A foundry finishes castings on belt grinders by hand. The work is heavy, dusty and tiring, and the surface depends on who does it. The foundry needs a floor-standing six-axis robot arm with its own gripper. The arm takes a casting from a pallet, presses it on the belt, rolls it along and puts it back. The outside of the casting is ground, so it has to be held in its bore.

The arm stands on a concrete floor in a closed cell, in abrasive dust, and works every shift. If current or air fails, the arm must stay where it is and the casting must stay held. Fitters must be able to renew a motor, a seal or a cable in the cell. The drives, controller and stop circuit are in an existing cabinet. This is a middle-priced machine: cost matters, but not ahead of uptime.

| Target or limit | Value |
|---|---|
| Yearly volume | 600 |
| Payload, gripper and casting together | 60 kg, centred 150 mm in front of the tool flange |
| Belt force | 100 N, 250 mm in front of the tool flange |
| Reach, base axis to wrist centre | 1.96 m, within 10 mm |
| Speed of axes 1 to 6, one moving at a time | 150, 120, 120, 225, 250, 330 deg/s |
| Travel: base, wrist tilt, tool | at least ±150, ±105, ±360 deg |
| Repeatability at the wrist | ±0.2 mm |
| Mass without floor fixing and gripper | at most 1,200 kg |
| Standing parts | within 800 mm of the base axis |
| Tool flange | ISO 9409-1-80-6-M8 |
| Bore of the casting | 56.5 mm |
| Supply | 400 V servo drives, 24 V, air at 6 bar |

# The design

## What the load asks of each axis

The wrist is the tightest place. With 140 mm from the tilt axis to the flange, the payload asks 60 × 9.81 × 0.29 = 171 N m of axis 5, and the belt adds 100 × 0.39 = 39 N m. That makes 210 N m. Axis 4 sees the same with the tool tilted square to the forearm.

Stretched out, I estimate 3.2 kN m on axis 2 and less than 5 kN m of overturning on the base. Both are to be confirmed once the castings are weighed.

## Keeping weight off the far end

The lower arm is 890 mm long. The forearm runs 880 mm forward and 150 mm up from the elbow, and the shoulder stands 200 mm in front of the base axis.

| Question | Chosen | Alternative | Why it loses |
|---|---|---|---|
| Where is axis 3 driven? | At the shoulder, through a crank and a tie rod | At the elbow | Motor 16 kg and gears about 50 kg: 66 × 9.81 × 0.89 = 0.58 kN m more on axis 2 |
| What carries the arm's weight? | Springs | A counterweight on axis 2 | 2,180 / (9.81 × 0.6 m) = 370 kg; the mass limit has no room for it |
| Where are the wrist motors? | Behind the elbow | In the wrist | Two of 7.6 kg at 0.88 m: 131 N m more on axis 3, and motors right beside the belt |
| How are axes 1 to 3 reduced? | Two spur stages | Worm gear | At 60 % efficiency, 15 × 157 × 0.6 = 1.4 kN m instead of 2.2 |

Bought precision reducers would have less play. Spur gears let three axes share one set of wheels, so 1,800 sets a year are alike. I haven't costed the two against each other.

The crank carries an iron counterweight behind the shoulder, which balances part of the forearm's weight at any lean of the lower arm.

## Springs that help at both ends of the lean

Two nested springs push on a pin in the lower arm, from a barrel that pivots at the rear of the frame. Their rates are 77,000 × 18⁴ / (8 × 110³ × 11) = 69 N/mm and 77,000 × 11⁴ / (8 × 73³ × 19) = 19 N/mm.

With the arm level they are squeezed by 174 mm and give 15.4 kN on a lever of 142 mm, which is 2.18 kN m. That leaves about 1.0 kN m for a drive rated at 2.2. The worst place is near 60 degrees of lean, where the springs give only 1.0 kN m: 3.2 × sin 60° - 1.0 = 1.8 kN m. With the arm upright the line of force passes 16 mm from the axis, so the springs do almost nothing. Leaning back, they push forward. From upright to 95 degrees of lean the stress in the outer wire goes from 250 to 1.25 × 8 × 12,900 × 110 / (π × 18³) = 770 N/mm². For that the springs must be shot peened, which isn't in the model yet, and their fatigue life is to be worked out.

## One gear train, used three times

The first stage is 12 to 196 teeth of module 1.25, the second 11 to 106 of module 3: 157.4 to 1 together. A 15 N m motor gives 2,360 N m before losses, and I rate the axis at 2,200, with 5,000 at the peak. The peak puts 5,000 / 0.159 = 31 kN on the output teeth, so they are 55 mm wide and case hardened.

Play is the concern on a grinder. Both bearings of each intermediate shaft lie in eccentric sleeves, which shift the output mesh by up to ±0.2 mm. The motors are shifted in their registers to set the first mesh.

Ten M16 screws hold the lower arm on its shaft. At 100 kN each they hold 10 × 100 × 0.12 × 0.056 = 6.7 kN m by friction. The ten M12 screws of an output wheel hold only 10 × 60 × 0.12 × 0.075 = 5.4 kN m, too close to the peak, so two 16 mm dowels share the torque. Their holes are ground to a position of 0.01 mm.

On axis 1 the large wheel stands still on a hollow hub and the frame walks round it. A crossed roller bearing carries the frame. An emergency stop can double the overturning moment to 10 kN m, which makes 4 × 10 / 0.297 = 135 kN from tipping and about 9 kN of weight, against 281 kN static.

## Three drives through one forearm

Axis 4 turns the whole forearm tube through two spur stages, 90 to 1. Axes 5 and 6 send concentric shafts through the tube to hypoid sets of 20 to 1 in the wrist; axis 6 goes on through a bevel pair. Their totals are 82 and 69 to 1. Rated torques are 290, 240 and 120 N m.

## A grip that needs no air

Disc springs pull a rod that squeezes a rubber sleeve until it swells in the bore. They grip with 3.6 kN. Air on a 100 mm piston gives 0.6 × 7,854 = 4.7 kN against the 4.2 kN needed to open. The sleeve is 54 mm across, so it fills the 56.5 mm bore in 28 × (1 - 2,660 / 2,936) = 2.6 of the 5 mm stroke. At 52 mm it would need 4.7, and a casting with an oversize bore could drop. It may have to be moulded to order. Each motor has a spring-applied brake.

## Materials and processes at 600 a year

| Pieces | Material | Process | What it asks of the shape |
|---|---|---|---|
| Foot, frame, lower arm, crank, tie rod, tube, wrist | Ductile iron | Sand casting, milling | Draft, 3 mm of stock on most faces, risers and chills at heavy places |
| Gear covers, bottom cover, motor spacer | Cast iron | Sand casting, milling | The same |
| Elbow housing, axis 4 cover, motor box, panel | Aluminium A356 | Sand casting, milling | The same; light where the arm carries them |
| Gears and pinions | 16MnCr5 | Hobbing, case hardening | Run-out for the hob |
| Hub, output shafts | 42CrMo4 | Turning, grinding | Hardened seal tracks |
| Eccentric sleeves | C45 | Turning, grinding | A mark on the thick side |
| Lids and plates | Sheet aluminium or steel | Laser cutting | Flat |
| Buffers, dampers | NBR | Moulding | Draft |

Motors, bearings, seals, hypoid and bevel sets and connectors are bought.

Gear covers, the bottom cover and the wrist are each placed by two dowels. One stands in a hole, the other in an 8 × 10 mm slot that points at it, so the scatter between two castings can't jam the joint.

## Cables that survive the base turning

The harness lies in one loose flat turn of 1.5 m in the foot, which winds and unwinds with axis 1. It rises through the hub and runs between the legs of the lower arm and up inside it to the wrist motors. Plugs, air regulator and brake release buttons are on a sloping panel on the foot.

## Building and servicing it

1. Build the base gear unit, lower the frame over it, then fit both shoulder trains, covers and motors.
2. Bolt the gear unit to the foot. Lower the lower arm and crank between the shoulder shafts.
3. Build forearm and wrist on the bench and hang them at the elbow.
4. Fit tie rod, balancer and wrist motors; lay the harness and close the lids.
5. Bolt the robot to its floor plate, fill the oil and fit the gripper.

A draw bolt through the breather's hole holds the balancer springs while the balancer goes on or off. Motors come off from outside, the wrist motors after their wiring box, but their backlash must be set again before they are tightened. A motor takes its brake with it and the arm would fall, so the lower arm or the crank is first pinned to the frame at its zero mark. The two pins, 16 × 190 mm under a 30 mm head and of quenched and tempered 42CrMo4, come in the box and go in through the gear covers, 180 mm from the axis. The head stays outside on the cover, to pull the pin by and to show that it is in. Sized for the drive's 2.2 kN m, a pin takes 2,200 / 0.18 = 12 kN, which over the 12 mm gap bends it with 12,200 × 12 / 402 = 364 N/mm², less than half its yield. If the drive is dead, a hoist carries the arm to its mark while the brake is released. Current stays locked off while a pin is in. Before a wrist motor comes off, the tool must hang straight down.

## Check against the brief

| Target | Verdict |
|---|---|
| Payload and belt force | Met on rated torque, with axis 3 still to be confirmed: 210 of 240 N m on axis 5, 210 of 290 on axis 4, an estimated 1.8 of 2.2 kN m on axis 2. On axis 3 payload and belt ask 60 × 9.81 × 1.18 + 100 × 1.28 = 820 N m of 2.2 kN m; the forearm's weight, partly balanced, is still to be added. The belt would need a lever of 1.2 m to use up axis 6. Strength and life of the gears to be tested |
| Reach | Met: 200 + 890 sin 80° + 893 cos 10.3° = 1,955 mm |
| Speeds | Met singly: 4,000 rpm gives 152, 152, 152, 267, 293 and 349 deg/s |
| Travel | Met by the axes: ±165, ±120, ±400 deg. Whether the gripper's hose follows a full turn of the tool is to be tested |
| Repeatability | To be tested. Play on axis 1 alone is 0.012 × 1,955 / 159 + 0.05 × 1,955 / (122.5 × 9.64) = 0.23 mm, or ±0.12 |
| Mass | Met: 1,040 kg |
| Standing parts | Met: the plate's farthest corner is at 678 mm. The anchors' hold in the buyer's concrete is to be worked out |
| Tool flange, supply | Met: six M8 and an 8 mm dowel on an 80 mm circle; 400 V motors, 24 V brakes and valve, and a gripper that opens at 6 bar |
| Hold without current or air | Brakes and springs are there for it; the brakes' torque and slip of the casting to be tested |
| Dust | Lip seals guard the gear rooms and the balancer's trunnions, and a wiper its rod; to be tested. Without them grit would wear the bushes. The base bearing has only a rim on the foot round it; it must be bought with seals, which the model doesn't have yet. The trunnion seals leave each bush 16 mm long, of which the pin fills 14.5, with 16,500 / (2 × 25 × 14.5) = 23 N/mm² on it at 95 degrees of lean, which greased bronze that only rocks can bear |
| Renewing parts in the cell | Motors come off from outside; cables to be tested. The shoulder seals go in from the arm's side, so that only the arm and crank come off and the gears stay in. Missed for the seals at the base, forearm and wrist, where gears have to come out first. Question to the buyer: may these be renewed in the workshop? |
| Cost | Not costed |

Weak spots that remain:

- Tooth flanks stay as hobbed after hardening, which costs noise and some accuracy. Their run-out adds to the play and is to be measured; if it takes the wrist past ±0.2 mm, the flanks must be ground.
- Axis 6 can't reach full speed while axis 5 moves fast against it, because tilting also turns its drive.
- The controller must keep the sum of axes 2 and 3 above -30 degrees, where the counterweight nears the frame. Question to the buyer: can the existing one do that?

The buyer's answer on the seals at the base, forearm and wrist holds up the release. If they must be renewed in the cell, I have to work out seats that let them out with the gears in place; the model that follows doesn't have these.

design.py (build123d, millimetres) builds the pieces and their assembly, and ends with product, the parts list, where each made piece names the folder of its shop programs. Its other words: bodies: what moves as one, the first standing still; joins: how the copies of a body hold; joints: a tree, each at 0 in the pose drawn; loops: pins that close a linkage; couples: gears, screws, belts and cables; springs: their two ends; order: each copy with the way it comes from, and how far; show: about six seconds of the product at work; stands: false if it is held, hung or bolted down; mounted: what a wall, door or bench holds; bends: pressed aside as the other moves; yearly: how many are made in a year; spec: the ratings, loads, sizes and flows of such a product; drives: what moves each axis; tools: tool points with their payload; harnesses: wires and cables with their ends, holds and runs, cut to length; tolerances: datums, sizes and fits that matter, by piece. Part 1 of 5:

FILE: design.py
"""Six-axis parallelogram robot for a grinding cell: 60 kg payload, 1.96 m reach, with floor plate and mandrel gripper.

Each link has its own frame on its axis: X forward, Y to the left, Z up, with all axes at zero.
Turned sections are lists of (diameter, height[, chamfer]); outlines are lists of (x, y, radius).
"""

import math
from functools import cache
from itertools import cycle
from typing import NamedTuple

from build123d import *


class Gear(NamedTuple):
    module: float
    teeth: int
    shift: float = 0
    thinning: float = 0.025  # of a tooth; a pair's backlash is the sum of both

    @property
    def tip(self):
        return self.module * (self.teeth + 2 + 2 * self.shift)


def centres(a, b):
    return a.module * (a.teeth + b.teeth) / 2


def polar(r, angle, about=(0, 0)):
    return (about[0] + r * math.cos(math.radians(angle)), about[1] + r * math.sin(math.radians(angle)))


def ring(pitch_circle, count, start=0):
    return [polar(pitch_circle / 2, start + 360 * k / count) for k in range(count)]


def corners(length, width, about=(0, 0)):
    return [(about[0] + a * length / 2, about[1] + b * width / 2) for a, b in ((1, 1), (-1, 1), (-1, -1), (1, -1))]


def both_sides(points):
    """The points, then their mirror images across the first axis, on the way back."""
    return [*points, *[(p[0], -p[1], *p[2:]) for p in reversed(points) if p[1]]]


def disc(bore, outside, width, edge=0.5):
    return [(bore, 0, edge * bool(bore)), (outside, 0, edge), (outside, width, edge), (bore, width, edge * bool(bore))]


def seat(bearing):
    """The N7 bore that a cup, or the ring of a roller or needle bearing, is pressed into."""
    return round(bearing[1] - (0.02 if bearing[1] <= 50 else 0.03 if bearing[1] <= 180 else 0.04), 2)


def light_seat(bearing):
    """The M7 bore of a small bearing, which leaves the balls their play."""
    return round(bearing[1] - 0.01, 2)


def hubbed(bore, outside, width, hub, length):
    return [(bore, 0, 0.5), (outside, 0, 0.3), (outside, width, 0.3), (hub, width), (hub, length), (bore, length, 0.5)]


# ---------------------------------------------------------------- axes
SHOULDER_X, SHOULDER_Z = 200, 680
LOWER_ARM, ELBOW_RISE, FOREARM, WRIST, CRANK = 890, 150, 880, 140, 310
TURN_ANGLE, LEAN_ANGLE, PITCH_ANGLE = 102.5, -22, -13.5  # axis 1, axis 2, and the upper arm against the floor
TILT_ANGLE = 90 - PITCH_ANGLE
DRAFT, STOCK, LEAD_IN, FIXTURE_SINK = 1.5, 3, 0.8, (17, 5)
PITCH = {4: 0.7, 5: 0.8, 6: 1, 8: 1.25, 10: 1.5, 12: 1.75, 16: 2, 20: 2.5}
CLEARANCE = {4: 4.5, 5: 5.5, 6: 6.6, 8: 9, 10: 11, 12: 13.5, 16: 17.5, 20: 22}
CAP_HEAD = {4: (7, 3), 5: (8.5, 4), 6: (10, 5), 8: (13, 6), 10: (16, 8), 12: (18, 10), 16: (24, 14), 20: (30, 17)}  # ISO 4762
SUNK_HEAD = {8: (17.92, 5), 10: (22.4, 6)}  # ISO 10642

# ---------------------------------------------------------------- bearings (bore, outside, width[, cup]) and seals
B32005, B32907, B32010, B32016 = (25, 47, 15, 11.5), (35, 55, 14, 11.5), (50, 80, 20, 15.5), (80, 125, 29, 22)
B32913, B32922, B32940 = (65, 90, 17, 14), (110, 150, 25, 20), (200, 280, 51, 39)
NJ202, B6005, B3204, B61907, B61830, B22208 = (15, 35, 11), (25, 47, 12), (20, 47, 20.6), (35, 55, 10), (150, 190, 20), (40, 80, 23)
NJ_TRACK, NJ_RIBS, NJ_ROLLER = 19.3, (21.9, 27.8), 5.6  # of the NJ202: under the rollers; inner and outer ribs; roller length
HK2016, HK2520, NK3020 = (20, 26, 16), (25, 32, 20), (30, 40, 20)
BUSH_TIGHT, SEAL_TIGHT = 0.04, 0.25  # oversize, as sold, of bronze bushes; of rubber-rimmed seals and caps
REGISTER_PLAY = 0.2  # in the milled registers; within it motors 2 and 3 are shifted to set their pinions' backlash, and motor 1 lines up with its pinion's bearing
SHIFT_PLAY = 0.5  # the wrist motors, and motor 1 with its spacer, are shifted within it to set their pinions' backlash
SLEW, SLEW_INNER, SLEW_OUTER = (210, 380, 40), ring(240, 16, 11.25), ring(350, 16, 11.25)
MAIN_SEAL, HUB_SEAL, DRUM_SEAL, FLANGE_SEAL = (196.5, 254, 15), (85, 110, 12), (140, 160, 10), (42, 55, 7)
ELBOW_SEAL, ROD_SEAL, ROD_BACK_SEAL, DRIVE_SEAL, EYE_SEAL = (50, 68, 8), (50, 80, 7), (50, 72, 7), (35, 55, 8), (30, 40, 4)
ROD_WIPER, TRUNNION_SEAL = (30, 40, 7), (25, 32, 4)  # of the balancer
LARGE_KEY, FLANGE_KEY, SMALL_KEY = (8, 7, 20, 4), (8, 7, 28, 4), (5, 5, 12, 3)  # DIN 6885: width, height, length, depth in the shaft
SHIMS = {"Intermediate shim": (25, 35), "Output shim": (80, 100), "Tube shim": (110, 130), "Tilt shim": (65, 75), "Hypoid shim": (37, 47),
         "Bevel shim": (35, 45), "Flange shim": (30, 42)}  # 1 thick as drawn; chosen to set preload and mesh
# Both bearings of each intermediate shaft lie in eccentric sleeves, which are pressed in turned alike, to the angle that takes the play out of the output mesh.
ECCENTRIC_D, ECCENTRIC_4_D, THROW = 54, 40, 0.2
DOWEL_SLOT = (8, 10, 12)  # width, length, depth: of each pair of dowels, one stands in a slot that points at the other
WITNESS = (3, 1)  # a drilled dot; two of them stand in line when an axis is at zero

# ---------------------------------------------------------------- floor plate and foot
PLATE, PLATE_T, PLATE_CENTRE, PLATE_ANGLE = (870, 950), 25, (28, 30), -30
ANCHORS = [(385, 430), (385, 150), (-385, 150), (-385, 430)]
ANCHOR_BOLTS = [(385, -165), (385, -430), (-385, -165), (-385, -430)]
SPACER_T = 16
SPACER = [(22, 0, 0.5), (90, 0, 1), (90, SPACER_T, 1), (34.95, SPACER_T), (34.95, SPACER_T + 9, 1), (22, SPACER_T + 9, 0.5)]
FOOT_BOLTS, LUG_H = [(390, 0), (-200, 290), (-200, -290)], 48
FOOT_DRUM = [(0, -STOCK), (662, -STOCK), (632, 178, 5), (602, 182), (450, 230, 3), (412, 230, 2), (406, 179), (284, 179), (280, 188), (0, 188)]
FOOT_ROOM = [(0, -40), (536, -40), (540, -STOCK), (538, 16), (626, 16, 6), (602, 164, 10), (400, 160), (212, 160), (200, 135), (0, 135)]
BOX_BACK, BOX_HALF, BOX_LIP, BOX_SLOPE, BOX_FACE, BOX_TOP = -514, 241, 47, 43, 204, 202
REAR_LUG = [(-200, 290, 44), (-215, 215, 30), (-90, 240, 30), (-70, 296, 26)]
LUG_RIB = [(LUG_H - 4, (-205, 324), (-70, 312)), (75, (-168, 318), (-70, 310)), (172, (-128, 288), (-70, 299))]  # height, and the two ends of the rib there
FRONT_LUG = both_sides([(390, 0, 44), (300, 45, 30)])
STOP_BLOCK, STOP_Z = both_sides([(408, 18, 12), (362, 40, 10), (270, 36, 10)]), (196, 240)
FOOT_PAD, FOOT_PAD_AT, BOX_STEP = (56, 56), (-292, -200), [(-326, 193, 2), (-330, 190, 2)]
FOOT_BOSSES, FOOT_BOSS_Z = both_sides([(-172, 234)]), 198
SLEW_Z, HUB_SEAT_Z, SLEW_SEAT_Z = 185, 137, 162
FOOT_CLAMP, FOOT_CLAMP_ANGLE = (-150, 65, 96), 60
SLOPE_HOLES = corners(170, 372, (-345, 0))  # for the fixture
EARTH_STUD, FRAME_EARTH, BOX_EARTH = (-440, 18 - BOX_HALF, 45), (15, -135), (55, 62)
BOTTOM_R, BOTTOM_BACK, BOTTOM_HALF, BOTTOM_T, GASKET_T = 300, -505, 228, 3, 2
BOTTOM_SCREWS = both_sides([polar(286, a) for a in (20, 60, 100)] + [(-250, 214), (-370, 214), (-491, 214), (-491, 70)])

# ---------------------------------------------------------------- connector panel: up the slope, to the left
PANEL_SIZE, PANEL_T, PANEL_WINDOW, PANEL_STOCK = (198, 464), 8, (172, 408), 2
PANEL_RIB, PANEL_RIB_SPACING, PANEL_EARTH = (7, 384, 22), 159, (52, 20)
PANEL_FOAM, GASKET_STOP = 3, (8.2, 16)  # washers in the gasket's holes stop its squeeze at a third
PANEL_MIDDLE = (BOX_FACE / 2, 0)
PANEL_SCREWS = corners(172, 436, PANEL_MIDDLE)
SOCKETS, SOCKET_HOLES, SOCKET_CUTOUT = [(112, -90), (124, 4)], (103, 32), (86, 35)  # heavy-duty housings of size 16B
SIGNAL_AT, AIR_AT, HUMP_AT, HUMP = (46, -42), (100, 90), (92, 90), (128, 52, 34)
GUARD_AT, GUARD, GUARD_RISE = (104, -166), (138, 44, 3), 14
BUTTONS = [(18 * (k - 2.5), 0) for k in range(6)]
GUARD_SCREWS = corners(112, 22) + [(0, 15), (0, -15)]
BRAKE_BOARD, BRAKE_BOARD_HOLES = (132, 68), corners(118, 56)
MEASURE_BOARD, MEASURE_BOARD_HOLES, MEASURE_AT = (132, 84), corners(118, 70), (102, 157)
CELL_AT, CELL_PEGS = (-29, -28), ring(17, 2)
BOARD_T, BOARD_GAP = 1.6, 15

# ---------------------------------------------------------------- gear train of axes 1 to 3
CLOSE_SET = 0.006  # thinning of the output stages, as the eccentrics set them
MOTOR_PINION, MID_WHEEL, MID_PINION, OUT_WHEEL = Gear(1.25, 12, 0.5), Gear(1.25, 196, -0.5), Gear(3, 11, 0.45, CLOSE_SET), Gear(3, 106, -0.45, CLOSE_SET)
MID_S = centres(MID_PINION, OUT_WHEEL)
MOTOR_S = MID_S + centres(MOTOR_PINION, MID_WHEEL)
# levels, from the arm's middle plane outward; on axis 1 they lie TRAIN_LIFT higher above the foot's underside
OUT_FACE, CASE_HUB, SEAL_LEVEL, CUP_LEVEL, CASE_BACK, WELL, CASE_FLOOR, WHEEL_LEVEL = 140, 146, 147, 166, 200, 205, 214, 217
JOINT, MID_LEVEL, CEILING, OUTER_CUP, MOTOR_SEAT, CAP_LEVEL, TRAIN_LIFT = 265, 265, 290, 325, 312, 345, 59
ARM_BOLTS, WHEEL_BOLTS, HUB_BOLTS, WHEEL_DOWELS, WHEEL_DOWEL = ring(112, 10), ring(150, 10, 18), ring(150, 10), ring(150, 2), (16, 40)
WHEEL_WEB, WHEEL_RIM, WHEEL_BORE, WHEEL_RECESS, WHEEL_SKIRT = 20, (-9, 46), 90, 270, 280
WHEEL_HOLES = ring(204, 5, 18)  # for the fixture
PILOT_D, PILOT_DEPTH = 70, 24
DOWEL_IN_WHEEL = 14  # the wheel shuts its dowels in
CENTRING_SLEEVE = disc(52, PILOT_D + 0.06, 50, 1.5)  # chilled, and jacked through the arm or the crank into its shaft
OUTPUT_SHAFT = [(0, 60), (64, 60), (64, PILOT_DEPTH), (PILOT_D, PILOT_DEPTH), (PILOT_D, 0, 1), (196.5, 0, 1.5), (196.5, 24), (200.03, 26), (200.03, 77, 1),
                (89.98, 77), (89.98, 97), (88, 99), (88, 155), (80.02, 155), (80.02, 184, 1), (0, 184)]
HUB = [(70, -6, 3), (99.96, -6, 1), (99.96, 0), (209.96, 0, 1), (209.96, 40, 1), (196.5, 40), (196.5, 91, 1.5), (89.98, 91), (89.98, 111), (85, 115), (85, 187, 1.5), (70, 187, 3)]
MID_SHAFT = [(0, 1), (25.02, 1, 0.8), (25.02, 15), (MID_PINION.tip, 15, 2), (MID_PINION.tip, 75, 0.5), (28.06, 75), (28.06, 99), (25.02, 99), (25.02, 114, 0.8), (0, 114)]
MID_BLANK = hubbed(28, MID_WHEEL.tip, 21, 38, 24)
PINION_FACE = 24
MAIN_SHANK, WRIST_SHANK = 13.04, 11.03  # u6 and s6 in the H7 sockets: drive and brake act through these fits
PINION = [(0, 0), (MOTOR_PINION.tip, 0, 0.5), (MOTOR_PINION.tip, PINION_FACE), (MAIN_SHANK, PINION_FACE), (MAIN_SHANK, 51, 0.8), (0, 51)]
PINION_SHAFT = [(0, 0), (25.01, 0, 0.8), (25.01, 24), (30, 24), (30, 64, 0.5), (MAIN_SHANK, 64), (MAIN_SHANK, 91, 0.8), (0, 91)]  # carries the pinion of axis 1 under its raised motor

# ---------------------------------------------------------------- frame
TRAIN_ANGLE = 45  # the shoulder motors lie behind and below axis 2
MID_1_ANGLE, MOTOR_1_ANGLE = 160, 115
MID_1 = polar(MID_S, MID_1_ANGLE)
MOTOR_1 = polar(MOTOR_S - MID_S, MOTOR_1_ANGLE, MID_1)
FRAME_Z, DECK_RIM_Z, DECK_Z, PEDESTAL_Z, MOTOR_SPACER_T, PINION_BEARING_Z = 268, 354, 363, 395, 40, 359
SPACER_WAIST = (14, 26)
SPACER_NOSE = (70, 40)  # holds the pinion's bearing, which so shifts with the motor
DECK = [(0, 0, 228), (-125, 242, 26), (-282, 242, 26), (-310, 190, 26), (-310, -55, 26)]
DECK_ROOM, SUMP = ([(0, 0, r), (*MOTOR_1, 50), (*MID_1, 132)] for r in (194, 168))
DECK_SCREWS = [polar(212, a) for a in range(-110, 91, 25)] + [(-125, 246), (-205, 250), (-284, 246), (-316, 170), (-318, 60), (-312, -55), (-235, -105), (-155, -153)]
DECK_DOWELS = [polar(212, 2.5), (-316, 100)]
CASE = both_sides([(327, 120, 20), (0, 0, 195)]) + [(376, -72, 16), (376, 72, 16)]  # along and across the line from axis 2 to the motor
CASE_ROOM = [(0, 0, 166), (MID_S, 0, 131), (MOTOR_S, 0, 64), (MID_S, 0, 131)]
CASE_WELL = [(0, 0, 164), (MID_S, 0, 32)]
CASE_SCREWS = both_sides([(327, 120), (240, 136), (155, 153), *[polar(180, a) for a in (68, 96, 124, 152)], (-180, 0)])
CASE_HUB_R, CASE_RIB_ANGLE = 162, 74
CASE_RIB = [(140, CASE_HUB + 6, 0), (163, CASE_HUB + 6, 4), (192, CASE_BACK + 10, 0), (140, CASE_BACK + 10, 0)]
CASE_DOWELS = both_sides([(284, 122)])
# While a shoulder motor is off, a pin from the box, put in through the gear cover, holds the lower arm or the crank at zero.
LOCK_D, LOCK_R, LOCK_ANGLE, LOCK_FACE = 16, 180, 59, 150
LOCK_AT, LOCK_IN_FRAME = polar(LOCK_R, LOCK_ANGLE), polar(LOCK_R, LOCK_ANGLE, (SHOULDER_X, SHOULDER_Z))
ZERO_MARK, ZERO_MARK_AT, ZERO_MARK_Z, ZERO_MARK_SCREWS = (64, 34, 2), (SHOULDER_X, 160), 860, [(22, 8), (-22, 8)]
ZERO_DOT = (0, ZERO_MARK_Z + 5 - SHOULDER_Z)  # on the arm and on the crank, read in the notch of a zero mark
CHEEK_HOLES, TAIL_HOLE, DECK_HOLES = [(108, 363), (25, 800)], (-345, 412), [polar(211, 27.5), polar(211, -22.5), (-316, 135), (-195, -130)]  # for the fixture
DECK_CLAMP_SCREWS = [(-95, 135), (-90, -135), (88, -42)]
GUIDE_D, GUIDE_T, GUIDE_HOLE, GUIDE_BUSH, GUIDE_SCREWS = 152, 4, 46, 34, ring(136, 4, 30)
CLAMPS = dict(foot=(34, 26), left=(21, 32), right=(17, 32), shoulder=(24, 115, 55), arm=(24, 22), hose=(4, 12))  # bore, height, lean
CHEEK = [(-70, 340, 0), (150, 340, 0), (175, 450, 80), (300, 580, 0), (90, 640, 0)]
FRONT_WALL = [(112, 340, 0), (150, 340, 0), (172, 440, 8), (146, 446, 8)]
EYE, EYE_AT, EYE_D = [(205, 875, 0), (12, 875, 30), (12, 750, 0), (205, 750, 0)], (46, 840), 34
TAIL_WALL = [(-255, 340, 0), (-335, 444, 15), (-400, 444, 10), (-492, 412, 10), (-470, 362, 10), (-435, 346, 10), (-375, 360, 10), (-335, 360, 10), (-325, 300, 0), (-305, 300, 0), (-305, 340, 0)]
TAIL_FLOOR = [(-290, 345, 0), (-320, 388, 5), (-440, 388, 5), (-440, 362, 5), (-335, 362, 5), (-325, 345, 0)]
STOP_PIN_AT, STOP_PIN_Z, STOP_PIN_SEAT = (-385, 0), 364, 40
STOP_PIN = [(0, -STOP_PIN_SEAT), (29.94, -STOP_PIN_SEAT, 1), (29.94, 0), (34, 0, 0.5), (34, 146, 2), (0, 146)]
COVER_TOP, COVER_HEAD = 299, 283
COVER_DOME = [(0, 295), (328, 295), (290, 316), (182, 341), (172, CAP_LEVEL + STOCK), (0, CAP_LEVEL + STOCK)]
COVER_HOLLOW = [(160, 280), (290, 280), (274, 304, 3), (168, 328, 4)]
COVER_ROOM = [(0, 0, 160), *CASE_ROOM[1:]]
OIL_BOSS, OIL_BOSS_TOP, OIL_PLUG = (-37, 120), 341, (16, 21, 8)  # the plug: thread, head, key
COVER_RIB, COVER_PAD = [(66, 149, 4), (312, 105, 4), (316, 131, 4), (70, 174, 4)], [(MID_S, 0, 44), (MID_S + 42, -50, 10), (MID_S + 42, 50, 10)]
JACK_HOLE, JACK_POCKET = polar(180, 107), [(*polar(r, a), 2) for r, a in ((168, 96), (210, 96), (210, 107), (168, 107))]
DECK_FILLER, SUMP_DRAIN, CASE_DRAIN = (-170, -85), (-260, 90), (-5, 251, 350)
BOTTOM_COVER_Z = 246
LEAN_RANGE, OVERRUN = (-70, 95), 1  # axis 2 meets its buffers so far beyond its range
BUFFER, BUFFER_Y, BUFFER_SCREWS = (64, 36, 16), 121, ring(40, 2)
BUFFER_FLANKS = [(157.8, 88.7, 129), (-38.4, 117.5, -100)]  # of the arm's pad: the way it faces, its distance from axis 2, the buffer's place along it
BUFFER_LUG = [(-34, 0, 2), (34, 0, 2), (26, -60, 8), (-26, -60, 8)]  # stands on the back wall of the left gear case

# ---------------------------------------------------------------- motors: flange, body, length, spigot, screw square, screw, nose, pinion shank, O-ring, joints of the end shields
MAIN_MOTOR = dict(flange=162, body=140, length=176, spigot=130, square=132, screw=10, nose=24, shank=13, seal=(149, 4), seams=(20, 86))
WRIST_MOTOR = dict(flange=92, body=92, length=257, spigot=70, square=72, screw=6, nose=16, shank=11, seal=(74.5, 3), seams=(26, 198))
MOTOR_FLANGE_T, MOTOR_BOX_H, MOTOR_LID_T = 13, 38, 4
MOTOR_BOX = both_sides([(142, 42, 14), (112, 77, 14), (-42, 77, 14), (-72, 42, 14)])
MOTOR_LID_SCREWS = both_sides([(131, 34), (35, 67), (-61, 34)])
MOTOR_SOCKETS = [(108, 18), (108, -18)]
MOTOR_TIE_SCREWS = corners(108, 108)
MOTOR_WINDOW = (150, 100, 20, (30, 0))

# ---------------------------------------------------------------- lower arm
ARM_HALF, ARM_TOP_HALF, ARM_WALL, ARM_EDGE = 100, 70, 11, 14
ARM_SIDE = [(0, 0, 122), (140, 55, 48), (112, 580, 40), (0, LOWER_ARM, 55), (-348, 560, -300), (-104, 150, -60)]
ARM_ROOM = [(40, 100, 0), (172, 100, 0), (140, 585, 30), (42, 812, 10), (-40, 812, 10), (-35, 398, 15), (45, 322, 15)]
ARM_TAPER, ARM_TAPER_ANGLE, ARM_TAPER_RUN = (-48, 610), 25, 100  # where the sides begin to close in
ARM_PAD = [(0, 0, 118), (138, 55, 44), (160, 238, 8), (38, 308, 8), (-100, 150, -60)]
ARM_PAD_RAMP, ARM_PAD_ANGLE = (13, 260), -28
ARM_SCOOP = [(-70, 410, 0), (-200, 180, 0), (-45, 180, 0), (32, 262, 25), (32, 315, 25)]
FORK_GAP = [(-66, -170, 0), (100, -170, 0), (100, 150, 60), (62, 296, 18), (-66, 296, 18)]
TOP_SLOT = [(-32, 790, 26), (32, 790, 26), (32, 1000, 0), (-32, 1000, 0)]
ARM_BOSSES = [(88, 561), (37, 561)]
ARM_SIDE_PAD = [(30, 215, 6), (150, 190, 6), (145, 262, 6), (48, 300, 6)]
BALANCER_PIN_AT = (140, 55)
ARM_CLAMPS, ARM_HOLES = [(85, -64, 240), (87, -64, 488)], [(24, 222), (87, 447)]  # the holes: left and right
ARM_BACK_PAD, ARM_BACK_PAD_AT, ARM_BACK_PAD_X, ELBOW_MARK_Z = (50, 62), (56, 450), -50, 780
DAMPERS = [((-18, 563), 180), ((86, 669), 21.5)]  # screw, and the way that the pad faces
DAMPER_W, DAMPER_EAR, DAMPER_BACK, DAMPER_T = 34, 9, 44, 22

# ---------------------------------------------------------------- crank and tie rod (on the right)
LINK_INSIDE, LINK_FACE, ROD_MIDDLE, ROD_T, ROD_SHOULDER = 105, 108, 80.5, 41, 7.5
CRANK_PLATE = [(0, 0, 120), (-195, 95, -88), (-345, 5, 62), (-430, -5, 50), (-215, -60, 75)]
CRANK_FINGER = [(0, 100, 22), (*ZERO_DOT, 8)]
CRANK_LUG = [(*polar(80, LOCK_ANGLE), 50), (*LOCK_AT, 24)]  # for the locking pin
CRANK_BRIDGE = [(-372, 76, 8), (-652, 182, 10), (-676, 100, 30), (-672, -62, 12), (-580, -97, 10), (-468, 4, 30), (-416, 32, 20)]
WEIGHT = [(-360, 136, 10), (-662, 241, 14), (-696, 110, 60), (-690, -72, 20), (-534, -133, 14), (-457, 2, 30), (-416, 24, 20)]
WEIGHT_Y, WEIGHT_BEVEL = (157, 321), 25
WEIGHT_SLOTS = [(182, 204), (252, 274)]  # cored to keep the iron under 60 thick
WEIGHT_HOLE = (-592, 30)
WEIGHT_SLOT = [(-440, 125, 10), (-590, 178, 10), (-615, 90, 20), (-612, -150, 0), (-560, -150, 0), (-560, -90, 20), (-490, 35, 20)]
ROD_LINE, ROD_W, ROD_EYE = [(0, 0), (-31, 105), (-48, 280), (-16, 405), (-19, 600), (-36, 680), (-24, 820), (0, LOWER_ARM)], 54, 54
ROD_NOSE = [(-10, 775, 0), (8, 785, 0), (64, 812, 8), (50, 900, 0), (-10, 900, 0)]
ROD_HOLES = [(-31, 105), (-17, 450), (-28, 770)]  # for the fixture
PIN_SPIGOT, PIN_FLANGE, PIN_SCREWS = 16, 6, ring(70, 6, 30)
ROD_BACK = LINK_FACE - ROD_MIDDLE - ROD_T / 2  # heights on the pin
ROD_BEARING = ROD_BACK + ROD_SHOULDER
ROD_PIN = [(0, -PIN_SPIGOT), (40.04, -PIN_SPIGOT, 1), (40.04, 0), (92, 0, 0.5), (92, PIN_FLANGE, 0.5), (50, PIN_FLANGE), (50, ROD_BEARING, 0.8), (39.99, ROD_BEARING), (39.99, 37, 1), (0, 37)]
ROD_WASHER = [(11, 0), (50, 0, 0.8), (50, 10, 0.8), (22.4, 10), (11, 4.3)]

# ---------------------------------------------------------------- balancer: heights from the trunnions toward the arm
TRUNNION, BALANCER_Y, BRACKET_GAP, BRACKET_T = (-472, 512), 20, 89, 26
BARREL_D, BARREL_WALL, BARREL_SPAN = 148, 6, (18, 440)
TRUNNION_RING = [(136, -60, 1), (170, -60, 1), (170, 26, 3), (148.3, 26, 0.5), (148.3, 18), (136, 18)]
PLUG_AT, PLUG_SEAT = (0, -8), 81.5
BARREL_HEAD = [(36, 432, 0.5), (135.7, 432, 1), (135.7, 440), (BARREL_D, 440), (BARREL_D, 458, 6), (60, 464), (54, 498, 1.5), (40, 498, 0.8), (40, 490), (36, 490, 0.5)]
BARREL_LID = [(0, -74), (174, -74, 3), (174, -60, 1), (135.8, -60), (135.8, -56, 1), (0, -56)]
LID_SCREWS = ring(153, 8, 22.5)
TRUNNION_PIN = [(0, 0), (25.06, 0, 0.8), (25.06, 13.5), (24.95, 14.3), (24.95, 37.5, 1), (0, 37.5)]  # its end keeps the barrel in the middle
PISTON_BACK, EYE_NECK, EYE_OFFSET = 438, 59, 14  # from the pin in the arm
ROD_NECK = PISTON_BACK - EYE_NECK
BALANCER_ROD_D = 29.95  # 30 f7 once chromed, for the H7 bore of the pressed-in bush
BALANCER_ROD = [(0, 0), (16, 0, 1.5), (16, 17), (13, 17), (13, 20), (BALANCER_ROD_D, 20, 1), (BALANCER_ROD_D, ROD_NECK, 1),
                (13, ROD_NECK), (13, ROD_NECK + 3), (16, ROD_NECK + 3), (16, ROD_NECK + 20, 1.5), (0, ROD_NECK + 20)]
# An M16 draw bolt, put through the breather's hole into the piston's boss, holds the springs while the lid or the whole balancer goes on or off.
BALANCER_PISTON = [(16, -24), (58, -24, 3), (58, 0), (135, 0, 1), (135, 5), (133, 5), (133, 15), (135, 15), (135, 20, 1), (16, 20)]
BALANCER_EYE = disc(0, 96, 30, 1)
BALANCER_PIN = [(0, 0), (44, 0, 1), (44, 7), (29.99, 7), (29.99, 52), (24, 52), (24, 58), (29.99, 58), (29.99, 67, 1), (0, 67)]
SPRINGS, SPRING_FREE = {"outer": (128, 18, 13), "inner": (84, 11, 21)}, 520  # outside, wire, coils
BRACKET = [(0, 0, 44), (-8, -100, 14), (38, -152, 14), (84, -136, 12), (84, -62, 12)]
BRACKET_SCREWS = [(80, -80), (80, -107), (80, -134), (40, -150), (17, -134), (-3, -112), (40, -96)]
BRACKET_POCKET = [(8, -46, 6), (46, -26, 6), (68, -58, 6), (66, -124, 6), (40, -132, 6), (8, -98, 6)]
NIPPLE_ANGLE = 105

# ---------------------------------------------------------------- elbow housing; (y, z) about the tube's axis
PINION_4, MID_WHEEL_4, MID_PINION_4, WHEEL_4 = Gear(1, 13, 0.4), Gear(1, 117, -0.4), Gear(1.5, 12, 0.4, CLOSE_SET), Gear(1.5, 120, -0.4, CLOSE_SET)
PINION_5, WHEEL_5, PINION_6, WHEEL_6, WRIST_GEAR = Gear(1.5, 22), Gear(1.5, 90), Gear(1.5, 29), Gear(1.5, 83), Gear(1.5, 40)
MID_4 = polar(centres(MID_PINION_4, WHEEL_4), 150)
WRIST_MOTORS = [polar(centres(PINION_4, MID_WHEEL_4), 22, MID_4), polar(centres(PINION_5, WHEEL_5), 0), polar(centres(PINION_6, WHEEL_6), 263)]
NOSE_X, NOSE_D, FLARE_X, GEAR_FLOOR_X, GEAR_JOINT_X, GEAR_CEILING_X, MOTOR_X = 255, 184, -12, -58, -125, -141, -158
GEAR_CASE, GEAR_ROOM = [(0, 0, 135), (*MID_4, 84)], [(0, 0, 111), (*MID_4, 63)]
GEAR_SCREWS = [polar(123, a) for a in (-52, -29, 31, 74, 230)] + [polar(73, a, MID_4) for a in (105, 150, 195)]
GEAR_DOWELS, ELBOW_CLAMP_ANGLE = [polar(123, 60), polar(123, 214)], -64
ELBOW_CLAMP_TURN = 55  # it points into the slot of the lower arm
GEAR_PLUGS = [(55, 75), (58, -76)]  # filler and drain
ELBOW_ROOM = [(0, -70), (138, -70), (138, -15), (158, 5), (158, 185), (138, 200), (138, 290), (0, 290)]
FRONT_CUP_X, REAR_CUP_X = 215, -34
EAR = [(-2, 0, 68), (176, 108, 6), (176, 140, 6), (-66, 140, 6)]
EAR_SECTION = [(73, -80, 0), (112, -80, 0), (112, 58, 10), (84, 120, 0), (73, 150, 0)]
EAR_INNER, EAR_CUP, EAR_FACE, EAR_BOSS = 73, 83, 122, 104
EAR_TAB, EAR_DOT = (48, 48, 4, (14, -71)), (0, -88)
EAR_RIBS = [[(126, 53, 6), (172, 105, 6)], [(-61, 50, 6), (-32, 54, 6), (-61, 100, 6)]]
CASE_PAD, CASE_PAD_Y = (34, 28, 5, (-96, ELBOW_RISE)), 137
LEVER_HOLES, CASE_HOLES = [(-92, 2), (-235, -10)], [polar(73, 128, MID_4), polar(73, 172, MID_4), polar(123, 45)]  # for the fixture
LEVER = [(20, 40, 8), (-175, 34, 40), (-215, 46, 40), (-356, 46, 42), (-356, -40, 38), (-148, -92, 50), (20, -60, 8)]
LEVER_Y, LEVER_FLOOR = 136, 133
LEVER_POCKET = [(-62, 22, 8), (-180, 20, 30), (-215, 31, 30), (-338, 28, 24), (-338, -24, 24), (-146, -76, 30), (-48, -58, 6)]
LEVER_INNER_POCKET = [(-78, 20, 8), (-218, 22, 20), (-218, -58, 20), (-146, -76, 30), (-78, -63, 8)]
LEVER_RIB, LEVER_RIB_Z = [(-60, -110, 0), (-245, -110, 0), (-60, -74, 0)], (33, 12)  # ties the lever to its ear under the gear case
VALVE_PAD, VALVE_PAD_AT, VALVE_PAD_Y = (216, 98), (74, 152), 100
VALVE_PLATE, VALVE_PLATE_AT, SIDE_COVER, SIDE_COVER_AT = (136, 100, 5), (112, 152), (74, 98, 5), (4, 152)
SIDE_COVER_RECESS = (36, 34, 4.5, (6, 8))
STUB_THREAD, STUB_SEAT, STUB_HEAD, STUB_BOSS = (44, 32), 34, 30, (36, 18)
STUB_SHAFT = [(13.5, -STUB_SEAT), (50.05, -STUB_SEAT, 1.5), (50.05, 0), (50.03, 0), (50.03, 30), (50, 30.5), (50, 44, 1.2), (20, 44), (20, STUB_HEAD), (13.5, STUB_HEAD)]
WHEEL_4_BLANK = [(47, -4, 0.5), (69.97, -4, 0.8), (69.97, 0), (124, 0), (124, 2), (WHEEL_4.tip, 2, 0.3), (WHEEL_4.tip, 24, 0.3), (light_seat(B61907), 24, 0.5), (light_seat(B61907), 14), (47, 14)]
WHEEL_4_BOLTS = ring(90, 8)
MID_SHAFT_4 = [(0, 0.5), (15.01, 0.5, 0.5), (15.01, 11), (MID_PINION_4.tip, 11, 0.5), (MID_PINION_4.tip, 39), (15, 39), (15, 54), (20, 54), (20, 79), (15.02, 79), (15.02, 93.5), (15.01, 94), (15.01, 104.5, 0.5), (0, 104.5)]
MID_4_BLANK = hubbed(15, MID_WHEEL_4.tip, 12, 21, 15)
WHEEL_5_BLANK, WHEEL_6_BLANK = hubbed(35.03, WHEEL_5.tip, 14, 42, 19.9), hubbed(20.03, WHEEL_6.tip, 13, 32, 14)
WHEEL_5_X, WHEEL_6_X, OUTER_END, INNER_END = -104, -122.5, 668, 685
OUTER_GEAR_BLANK, INNER_GEAR_BLANK = hubbed(34.95, WRIST_GEAR.tip, 14, 42, 18), hubbed(19.96, WRIST_GEAR.tip, 14, 28, 16.5)
HYPOID_NUT, NUT_RECESS = (20, 32, 6), (40, 4)  # KM4: clamps side gear and bearing on a hypoid pinion; on axis 5 it is sunk clear of the tube
SIDE_GEAR_5_BLANK = [(20, NUT_RECESS[1], 0.5), (*NUT_RECESS, 0.8), (NUT_RECESS[0], 0), *hubbed(20, WRIST_GEAR.tip, 14, 28, 42)[1:]]
SIDE_GEAR_6_BLANK = hubbed(20, WRIST_GEAR.tip, 14, 28, 25)
PINION_4_BLANK = [(0, -17), (PINION_4.tip, -17, 0.4), (PINION_4.tip, 0), (WRIST_SHANK, 0), (WRIST_SHANK, 24, 0.6), (0, 24)]
PINION_5_BLANK = [(0, -53), (PINION_5.tip, -53, 0.5), (PINION_5.tip, -37, 0.3), (18, -37), (18, 0), (WRIST_SHANK, 0), (WRIST_SHANK, 24, 0.6), (0, 24)]
PINION_6_BLANK = [(0, -35), (PINION_6.tip, -35, 0.5), (PINION_6.tip, -19, 0.3), (18, -19), (18, 0), (WRIST_SHANK, 0), (WRIST_SHANK, 24, 0.6), (0, 24)]
OUTER_D, NEEDLE_SEAT = 35.01, seat(HK2016)
OUTER_SHAFT = [(NEEDLE_SEAT, -108, 0.5), (OUTER_D, -108, 0.5), (OUTER_D, -105.7), (33, -105.7), (33, -104.1), (OUTER_D, -104.1), (OUTER_D, OUTER_END, 0.5),
               (NEEDLE_SEAT, OUTER_END, 0.5), (NEEDLE_SEAT, OUTER_END - HK2016[2]), (23, OUTER_END - HK2016[2]), (23, -108 + HK2016[2]), (NEEDLE_SEAT, -108 + HK2016[2])]
INNER_SHAFT = [(0, WHEEL_6_X), (20, WHEEL_6_X, 0.5), (20, INNER_END, 0.5), (0, INNER_END)]
KEY_INSET = 8
BOX_X, BOX_DEPTH, BOX_WALL, BOX_LID_T = MOTOR_X - WRIST_MOTOR["length"], 56, 6, 4
WRIST_BOX = [(-86, 140, 14), (-86, 36, 14), (-60, 10, 14), (-60, -136, 14), (104, -136, 20), (137, -62, 20), (137, 54, 20), (24, 140, 20)]
BOX_SCREWS = [(-76, 130), (-78, 46), (-52, -30), (-50, -126), (30, -128), (113, -94), (129, -20), (127, 50), (77, 90), (20, 132)]
BOX_GLAND, GLAND_BORE = (70, -100), 22

# ---------------------------------------------------------------- tube and wrist; wrist sizes from the wrist centre
WRIST_JOINT = -230
TUBE_END = FOREARM + WRIST_JOINT
TUBE_OUTSIDE = [(0, -63), (116, -63), (116, 237), (146, 237), (146, 262), (126, 495), (132, 500), (134, 560), (140, 565), (140, TUBE_END), (0, TUBE_END)]
TUBE_CORE = [(0, -110), (64, -110), (64, -20), (86, 10), (86, 235), (118, 275), (100, 495), (108, 590), (42, 618), (42, 700), (0, 700)]
TUBE_FLARE = 575
TUBE_TURNED = [(70, -60, 0.8), (110.04, -60, 1), (110.04, 240), (140, 240, 1.5), (140, 258), (300, 258), (300, TUBE_END), (light_seat(B61907), TUBE_END, 0.8),
               (light_seat(B61907), TUBE_END - 20), (46, TUBE_END - 20), (46, 610), (40, 610), (40, -52), (70, -52)]
NECK_R, NECK_SPREAD, TUBE_FLANGE_T, TUBE_LUG, TUBE_BOSS = 88, 16, 15, 45, (22, (0, 289))
WRIST_BOLTS = [(s * y, z) for s in (1, -1) for y, z in (polar(96, 22, (NECK_SPREAD, 0)), polar(96, 36, (NECK_SPREAD, 0)), (14, -96), polar(96, -77, (NECK_SPREAD, 0)))]
WRIST_DOWELS = [(70, 32), (-70, 32)]
SLOT_HALF, CHEEK_R, DRUM_R, DRUM_Y, WRIST_COVER_Y, WRIST_CAP_Y = 33, 92, 115, 52, 105, 112
RIGHT_CHEEK = [(0, 0), (2 * CHEEK_R + 4, 0), (2 * CHEEK_R, 76, 6), (116, 106), (108, WRIST_CAP_Y + STOCK), (0, WRIST_CAP_Y + STOCK)]
LEFT_CHEEK = [(0, 0, DRUM_R), (-196, 28, 26), (-196, -28, 26)]
WRIST_WAIST = [(WRIST_JOINT - STOCK, NECK_SPREAD, NECK_R), (-205, NECK_SPREAD, NECK_R - 1), (-125, 24, 73), (-40, 18, 70)]  # x, spread, radius
WRIST_ROOM = [(0, -82), (154, -82, 2), (154, -SLOT_HALF), (166, -SLOT_HALF), (166, SLOT_HALF), (154, SLOT_HALF), (154, 65), (194, 65), (194, 140), (0, 140)]
FRONT_CUP, REAR_CUP = 41, -44  # backs of the cups of the flange shaft
LEFT_CUP, RIGHT_CUP = 60, -67  # of the tilt housing, one in each cheek
HEAD_CUP, TAIL_CUP = -60, -86  # of the bevel pinion
CARRIER_SEAT, CARRIER_TOP = -54, -SLOT_HALF - DRUM_SEAL[2]
CARRIER = [(83, -70), (104, -70, 1), (104, CARRIER_SEAT), (160.06, CARRIER_SEAT, 1), (160.06, CARRIER_TOP, 0.5), (146, CARRIER_TOP), (146, -45), (seat(B32913), -45, 0.8),
           (seat(B32913), RIGHT_CUP), (83, RIGHT_CUP)]
BEVEL_HUB, SPLINE = (-38, -2), (6, 26, 32, 6)  # ISO 14: count, minor and major diameter, width
BEVEL_SPACER = [(25.1, 0), (36, 0, 0.3), (36, 6.5, 0.3), (25.1, 6.5, 0.3)]
HYPOID_Y, HYPOID_RATIO, BEVEL_RATIO = 55, 20, 1.2
HYPOID_DROP = math.sqrt(centres(WRIST_GEAR, WRIST_GEAR) ** 2 - HYPOID_Y ** 2)
GEAR_POCKET_X, HYPOID_BEARING_X, NEEDLE_X = -190, -184, -115
HYPOID_CLIP_X, HYPOID_SEAT_X = HYPOID_BEARING_X - 1, HYPOID_BEARING_X + B3204[2] + 1  # a shim on each side: what one gains the other loses
NECK_ROOM = [(-24, -44, 8), (24, -44, 8), (24, 8, 6), (52, 8, 8), (44, 46, 14), (-44, 46, 14), (-52, 8, 8), (-24, 8, 6)]
NECK_HOLES = both_sides([(-112, 58)])  # for the fixture
WRIST_COVER_SCREWS = [p for a in (0, *[90 + 22.5 * (k - 2.5) for k in range(6)]) for p in ring(214, 2, a)]  # six above, six below, and two on the line of the tube
WRIST_COVER = [(0, -44), (65.03, -44, 1), (65.03, -27), (72, -27), (72, -4), (199.9, -4, 1), (199.9, 0), (230, 0), (230, 7, 2), (196, 7), (124, 20), (116, 24), (0, 24)]
TILT_DRUM = [(48, -66.5), (65.03, -66.5, 1), (65.03, -49), (86, -49, 1), (86, -43.5), (140, -43.5, 1.5), (140, 43.5, 1.5), (132, 43.5), (132, 66, 0.5), (99.97, 66), (99.97, 76, 0.8),
             (seat(B32913), 76, 0.5), (seat(B32913), LEFT_CUP), (84, LEFT_CUP), (84, 32), (76, 32), (76, -39), (62, -45), (seat(B32907), -45, 0.5), (seat(B32907), HEAD_CUP), (48, HEAD_CUP)]
TILT_BOLTS, TILT_DOTS = ring(116, 8, 22.5), [(-90, 27), (-29, 0)]  # the dots of axes 5 and 6: angle, height
BEVEL_ROOM, BEVEL_ROOM_X, BEVEL_WAY = [(0, 0, 43), (0, 14, 43)], -39.5, (28, 87, 6, (-3, 0))  # cored for the bevel wheel and its way in
FLANGE_SHAFT = [(0, -66), (25, -66, 1), (25, -57), (25.02, -56.5), (25.02, BEVEL_HUB[0] + 1), (30.04, BEVEL_HUB[0] + 1, 0.5), (30.04, BEVEL_HUB[1] + 1), (34.5, BEVEL_HUB[1] + 1),
                (34.5, 38), (35.02, 40), (35.02, 55), (42, 55, 1), (42, 116), (52, 121), (100, 121, 1), (100, WRIST, 1), (50, WRIST, 0.5), (50, WRIST - 7), (0, WRIST - 7)]
TOOL_BOLTS, TOOL_DOWEL = ring(80, 6, 30), (40, 0)  # ISO 9409-1-80-6-M8
HOSE_PLATE, HOSE_PLATE_AT = (40, 84, 6), (-138, 4)
HOSE_PLATE_SCREWS = [(0, 30), (0, -30)]

# ---------------------------------------------------------------- gripper: heights from the tool flange
GRIP_BORE, LID_SEAT, PISTON_FOOT, PISTON_TOP, SPRING_CEILING = 100, 29, 48, 60, 79
ADAPTER = [(0, -18), (110, -18), (154, 0), (154, 34, 1.5), (0, 34)]
CYLINDER = [(GRIP_BORE, 34, 1), (138, 34, 1), (138, 70, 2), (100, 70), (100, 90, 1.5), (40, 90, 0.5), (40, 86), (22, 86), (22, 82), (16.1, 82),
            (16.1, SPRING_CEILING), (64, SPRING_CEILING), (64, PISTON_TOP), (GRIP_BORE, PISTON_TOP)]
LID_RIM = 106  # the cylinder holds the lid in the adapter by this rim
GRIP_LID = [(0, 0), (LID_RIM - 0.1, 0, 0.8), (LID_RIM - 0.1, 5), (99.9, 5), (99.9, 6.5), (95, 6.5), (95, 10.5), (99.9, 10.5), (99.9, 12, 0.5), (0, 12)]
GRIP_PISTON = [(0, 0), (99.9, 0, 0.8), (99.9, 4), (95, 4), (95, 8), (99.9, 8), (99.9, 12, 0.8), (30.5, 12), (30.5, 30, 1), (0, 30)]
DISC_SPRINGS = (8, 31, 63, 1.8)  # DIN 2093 C63, 33.2 high when free: 4200 N open, 3600 N gripping
MANDREL = [(16.2, 86), (39.97, 86, 0.5), (39.97, 90), (90, 90, 0.5), (90, 98, 1), (62, 98), (62, 135, 1), (56, 135), (55.5, 158), (53.5, 158), (53.5, 160), (55.5, 160), (54, 232, 1), (16.2, 232)]
GRIP_SLEEVE, GRIP_STROKE = (16, 54, 232, 260), 5
GRIP_NOSE = [(9, 260), (50, 260, 0.5), (50, 266), (30, 276), (14, 276), (14, 267), (9, 267)]
DRAW_ROD = [(0, 62), (12, 62, 1.2), (12, 75), (9.4, 75), (9.4, 78), (16, 78, 0.8), (16, 260, 0.8), (0, 260)]
CYLINDER_SCREWS, MANDREL_SCREWS, AIR_PORT_Z, VENT_Z = ring(120, 6, 15), ring(76, 6), 61, 42


# ================================================================ outlines and features
X, Y, Z = Vector(1, 0, 0), Vector(0, 1, 0), Vector(0, 0, 1)
VIEW = {"x": Plane.YZ, "y": Plane.XZ, "z": Plane.XY}  # outlines across x are (y, z), across y (x, z), across z (x, y)


def place(origin, z_dir, x_dir=None):
    return Plane(origin, x_dir=x_dir, z_dir=z_dir).location


def spots(way, level, points=((0, 0),), within=Location()):
    """Places on the face that looks toward `way` ("+z", "-y", ...), each with its Z out of the work."""
    axis, sign = way[1], 1 if way[0] == "+" else -1
    normal = {"x": X, "y": Y, "z": Z}[axis]
    return [within * place(VIEW[axis].from_local_coords(tuple(p)) + normal * level, normal * sign, VIEW[axis].x_dir) for p in points]


def on_sides(half, points):
    return spots("+y", half, points) + spots("-y", -half, points)


def shifted(points, by):
    return [(p[0] + by[0], p[1] + by[1], *p[2:]) for p in points]


def handed(points, side):
    """An outline seen from the right, or turned over for the left."""
    return points if side < 0 else [(p[0], -p[1], *p[2:]) for p in points[::-1]]


def upward(edges):
    face = Face(Wire(edges))
    return face if face.normal_at().Z > 0 else Face(Wire([e.reversed() for e in reversed(edges)]))


def wrapped(circles, grow=0):
    """The outline drawn anticlockwise round circles (x, y, r); a negative radius is a hollow."""
    circles = [(Vector(x, y), r + grow) for x, y, r in circles]
    normals = [math.atan2((b - a).Y, (b - a).X) - math.acos((ra - rb) / (b - a).length) for (a, ra), (b, rb) in zip(circles, circles[1:] + circles[:1])]
    rim = lambda circle, angle: circle[0] + Vector(math.cos(angle), math.sin(angle)) * circle[1]
    edges = []
    for k, circle in enumerate(circles):
        come, go = normals[k - 1], normals[k]
        swing = (go - come) % math.tau if circle[1] > 0 else -((come - go) % math.tau)
        edges.append(Edge.make_three_point_arc(rim(circle, come), rim(circle, come + swing / 2), rim(circle, go)))
        edges.append(Edge.make_line(rim(circle, go), rim(circles[(k + 1) % len(circles)], go)))
    return upward(edges)


def rounded(points):
    """The polygon through (x, y, r), each corner rounded by its r."""
    if sum(a[0] * b[1] - a[1] * b[0] for a, b in zip(points, points[1:] + points[:1])) < 0:
        points = points[::-1]
    with BuildSketch() as outline:
        Polygon(*[p[:2] for p in points], align=None)
        for x, y, r in points:
            if r:
                fillet(outline.vertices().sort_by_distance((x, y, 0))[0], r)
    return outline.face()


def oblong(length, width, r, about=(0, 0)):
    return rounded([(*p, r) for p in corners(length, width, about)])


def circle(d, about=(0, 0)):
    return Face(Wire.make_circle(d / 2, Plane((*about, 0))))


def inset(outline, by):
    with BuildSketch() as smaller:
        add(outline)
        offset(amount=-by)
    return smaller.face()


def notch(outline, p, r):
    """A pocket round a screw, open to the nearest edge of the outline."""
    out = (outline.outer_wire().closest_points((*p, 0))[0] - Vector(*p)).normalized() * 3 * r
    return wrapped([(*p, r), (p[0] + out.X, p[1] + out.Y, r + 2)])


def slab(outline, axis, start, end, draft=DRAFT, edge=0):
    """An outline extruded along an axis, narrowing by the draft toward the end, whose edge is rounded."""
    sign = -1 if axis == "y" else 1
    with BuildPart() as block:
        extrude(outline, abs(end - start), dir=Z, taper=draft)
        if edge:
            fillet(block.faces().sort_by(Axis.Z)[-1].edges(), edge)
    solid = block.solid() if sign * (end - start) > 0 else block.solid().mirror(Plane.XY)
    return solid.moved(VIEW[axis].offset(sign * start).location)

def contour(profile):
    """A turned section as (radius, height) points, with its chamfers."""
    points, out = [Vector(p[0] / 2, p[1]) for p in profile], []
    for k, (p, given) in enumerate(zip(points, profile)):
        size = given[2] if len(given) > 2 else 0
        out += [p + (q - p).normalized() * size for q in (points[k - 1], points[(k + 1) % len(points)])] if size else [p]
    return [(p.X, p.Y) for p in out]


def half_section(profile):
    return Face(Wire.make_polygon([(r, 0, z) for r, z in contour(profile)]))


def turned(profile, at=Location()):
    with BuildPart() as body:
        revolve(half_section(profile), Axis.Z)
    return body.part.moved(at)


def toothed(gear):
    """Involute teeth of 20 degrees, the first on +X."""
    m, z, alpha = gear.module, gear.teeth, math.radians(20)
    base, root, tip = m * z / 2 * math.cos(alpha), gear.tip / 2 - 2.25 * m, gear.tip / 2 + 0.1 * m
    involute = lambda a: math.tan(a) - a
    half = lambda r: math.degrees((math.pi / 2 + 2 * gear.shift * math.tan(alpha) - gear.thinning / m) / z + involute(alpha) - involute(math.acos(min(base / r, 1))))
    first, last = (math.sqrt(max(r, base) ** 2 - base ** 2) for r in (root, tip))
    steps = 6 if z <= 30 else 4 if m > 2 else 2
    radii = [math.hypot(base, first + (last - first) * k / steps) for k in range(steps + 1)]
    edges = []
    for k in range(z):
        rise, fall = ([polar(r, 360 * k / z + side * half(r)) for r in radii[::-side]] for side in (-1, 1))
        gap = [(root, k, 1), (root, k + 1, -1)] * (root < base) + [(radii[0], k + 1, -1)]
        for flank, onward in ((rise, fall[:1]), (fall, [polar(r, 360 * j / z + side * half(r)) for r, j, side in gap])):
            edges += [Edge.make_three_point_arc(*flank[i:i + 3]) for i in range(0, steps, 2)] + [Edge.make_line(a, b) for a, b in zip([flank[-1], *onward], onward)]
    return Wire(edges)


def cut_teeth(gear, start, end):
    gaps = Face(Wire.make_circle(gear.tip / 2 + 2), [toothed(gear)])
    extrude(gaps.moved(Pos(0, 0, start)), end - start, dir=Z, mode=Mode.SUBTRACT)


def keyway_reach(bore, key):
    return bore / 2 + key[1] - key[3] + 0.3


def cut_keyway(bore, key):
    with Locations((keyway_reach(bore, key) / 2, 0, 0)):
        Box(keyway_reach(bore, key), key[0], 200, mode=Mode.SUBTRACT)


class Holes(NamedTuple):
    """Drilled holes; kind: "plain", "fixture", "countersunk", "reamed", "tapped" (blind) or "tapped through"; sink: a counterbore (d, depth, height cleared above)."""
    at: list
    d: float
    depth: float
    kind: str = "plain"
    sink: tuple = None
    fine_pitch: float = None

    @property
    def heads(self):
        return [p * Pos(0, 0, -self.sink[1] if self.sink else 0) for p in self.at]

    def solids(self):
        wide, deep, above = self.sink or (self.d, 0, 0)
        cone = (wide - self.d) / 2 * math.tan(math.radians({"fixture": 31, "countersunk": 45}.get(self.kind, 0)))
        top = [(0, above), (wide, above), (wide, -deep), (self.d, -deep - cone)] if self.sink else [(0, 0), (self.d, 0)]
        core, end = (self.d - PITCH[self.d], self.depth + 3 * PITCH[self.d]) if self.kind == "tapped" else (0, self.depth)
        tool = turned([*top, (self.d, -self.depth), *([(core, -self.depth), (core, -end)] if core else []), (0, -end)])
        return [tool.moved(p) for p in self.at]


class Bore(NamedTuple):
    """A round seat with a lead-in, opened from the cored diameter; fit: "bearing", "seal" or None."""
    at: list
    d: float
    depth: float
    cored: float = 0
    fit: str = "bearing"
    above: float = 0

    def solids(self):
        mouth = [(self.d + 2 * LEAD_IN, 0), (self.d, -LEAD_IN)] if self.fit and not self.above else [(self.d, self.above)]
        tool = turned([(0, self.above), *mouth, (self.d, -self.depth), (0, -self.depth)])
        return [tool.moved(p) for p in self.at]


class Spigot(NamedTuple):
    """A round seat on the outside of a boss that is cast `raw` across; land: the face round its foot is milled to this diameter."""
    at: list
    d: float
    depth: float
    raw: float
    land: float = 0

    def solids(self):
        foot = [(self.raw, STOCK - self.depth), (self.land, STOCK - self.depth), (self.land, -self.depth)] if self.land else [(self.raw, -self.depth)]
        return [turned([(self.d - 2 * LEAD_IN, 0), (self.raw, 0), *foot, (self.d, -self.depth), (self.d, -LEAD_IN)], p) for p in self.at]


class Groove(NamedTuple):
    """A groove in the wall of a bore."""
    at: list
    d: float
    width: float
    bore: float

    def solids(self):
        return [turned([(0, 0), (self.d, 0), (self.d, -self.width), (0, -self.width)], p) for p in self.at]


class Milled(NamedTuple):
    """A flat: what stands within the outline, up to the height above it, is milled away. Without a cutter's diameter it is open all round."""
    at: list
    outline: Face
    height: float = STOCK
    cutter: float = None

    def solids(self):
        return [Solid.extrude(self.outline, Z * self.height).moved(p) for p in self.at]


def tapped(at, size, depth, sink=None):
    return Holes(at, size, depth, "tapped", sink)


def clear(at, size, depth, sunk=0, above=0):
    return Holes(at, CLEARANCE[size], depth, sink=(math.ceil(CAP_HEAD[size][0] + 1.5), sunk, above) if sunk or above else None)


def fixture_holes(at, depth, sunk=False):
    """M8 screws hold a casting on the machine's table through these."""
    return Holes(at, 8.5, depth, "fixture", (*FIXTURE_SINK, STOCK) if sunk else None)


def head_sinks(at, size):
    """Room for the heads of the fixture's screws below a joint face, in the mouths of clearance holes"""
    return Holes(at, CLEARANCE[size], FIXTURE_SINK[1] + 3, "fixture", (*FIXTURE_SINK, STOCK))


def witness(at):
    return Holes([p * Pos(0, 0, 1) for p in at], WITNESS[0], WITNESS[1] + 1)


def beside(centre):
    """The middle of an eccentric's seat: the throw lies across the line of centres."""
    return polar(THROW, math.degrees(math.atan2(centre[1], centre[0])) - 90, centre)


def key_seat(d, heights, key):
    return Milled([place((d / 2 - key[3], 0, z), X, Z) for z in heights], wrapped([(s * (key[2] - key[0]) / 2, 0, key[0] / 2) for s in (1, -1)]), key[3] + 0.1, key[0] - key[0] // 4)


def dowel_seats(hole, slot):
    """The hole places the piece; the slot only keeps it from turning."""
    width, length, depth = DOWEL_SLOT
    floor = place(point(slot, 0, 0, -depth), way(slot, Z), hole.position - slot.position)
    outline = wrapped([(s * (length - width) / 2, 0, width / 2) for s in (1, -1)])
    return dict(dowel_hole=Holes([hole], width, depth, "reamed"), dowel_slot=Milled([floor], outline, depth, width - 2))


def machine(cuts):
    for cut in cuts.values():
        add(cut.solids(), mode=Mode.SUBTRACT)


def meshing(gear, turn, centre, mate, mate_centre):
    """The angle at which the mate's teeth lie in the gaps of a gear that stands at `turn`."""
    line = math.degrees(math.atan2(mate_centre[1] - centre[1], mate_centre[0] - centre[0]))
    return line + 180 + (180 + (line - turn) * gear.teeth % 360) / mate.teeth


def point(frame, *p):
    return (frame * Pos(*p)).position


def way(frame, v):
    return point(frame, *v) - frame.position


FLOOR = Pos(*PLATE_CENTRE) * Rot(0, 0, PLATE_ANGLE)
BASE = Pos(0, 0, PLATE_T + SPACER_T) * Rot(0, 0, 90)
SLOPE = Pos(BOX_BACK, 0, BOX_LIP) * Rot(0, -BOX_SLOPE, 0)
PANEL = BASE * SLOPE * Pos(0, 0, GASKET_T)
FRAME = BASE * Rot(0, 0, TURN_ANGLE)
SHOULDER = Pos(SHOULDER_X, 0, SHOULDER_Z)
CASES = [place(SHOULDER.position, Y * s, way(Rot(0, -TRAIN_ANGLE, 0), -X)) for s in (1, -1)]  # left and right, Z outward, X toward the motor
ARM = FRAME * SHOULDER * Rot(0, LEAN_ANGLE, 0)
CRANK_FRAME = FRAME * SHOULDER * Rot(0, PITCH_ANGLE, 0)
UPPER = ARM * Pos(0, 0, LOWER_ARM) * Rot(0, PITCH_ANGLE - LEAN_ANGLE, 0)
TIE = CRANK_FRAME * Pos(-CRANK, -ROD_MIDDLE, 0) * Rot(0, LEAN_ANGLE - PITCH_ANGLE, 0)
ALONG_TUBE = place((0, 0, ELBOW_RISE), X, Y)
TUBE = UPPER * ALONG_TUBE
HAND = UPPER * Pos(FOREARM, 0, ELBOW_RISE)
TILT = HAND * Rot(0, TILT_ANGLE, 0) * place((0, 0, 0), Y, X)  # Z along axis 5, X toward the tool
FLANGE = TILT * place((0, 0, 0), X, Z)
TOOL = FLANGE * Pos(0, 0, WRIST)
BALANCER_FOOT, BALANCER_HEAD = point(FRAME, TRUNNION[0], BALANCER_Y, TRUNNION[1]), point(ARM, BALANCER_PIN_AT[0], BALANCER_Y, BALANCER_PIN_AT[1])
BALANCER = place(BALANCER_FOOT, BALANCER_HEAD - BALANCER_FOOT, way(FRAME, Y))
BALANCER_LENGTH = (BALANCER_HEAD - BALANCER_FOOT).length
SPRING_SEAT = BARREL_LID[-1][1]
SPRING_FITTED = BALANCER_LENGTH - PISTON_BACK - SPRING_SEAT


# ================================================================ floor plate and foot
FLOOR_PLATE_CUTS = dict(
    foot_bolts=Holes([Pos(point(FLOOR.inverse() * BASE, *p, -SPACER_T)) for p in FOOT_BOLTS], 20, PLATE_T, "tapped through"),
    anchor_bolts=clear(spots("+z", PLATE_T, ANCHOR_BOLTS), 16, PLATE_T),
    anchors=clear(spots("+z", PLATE_T, ANCHORS), 20, PLATE_T))
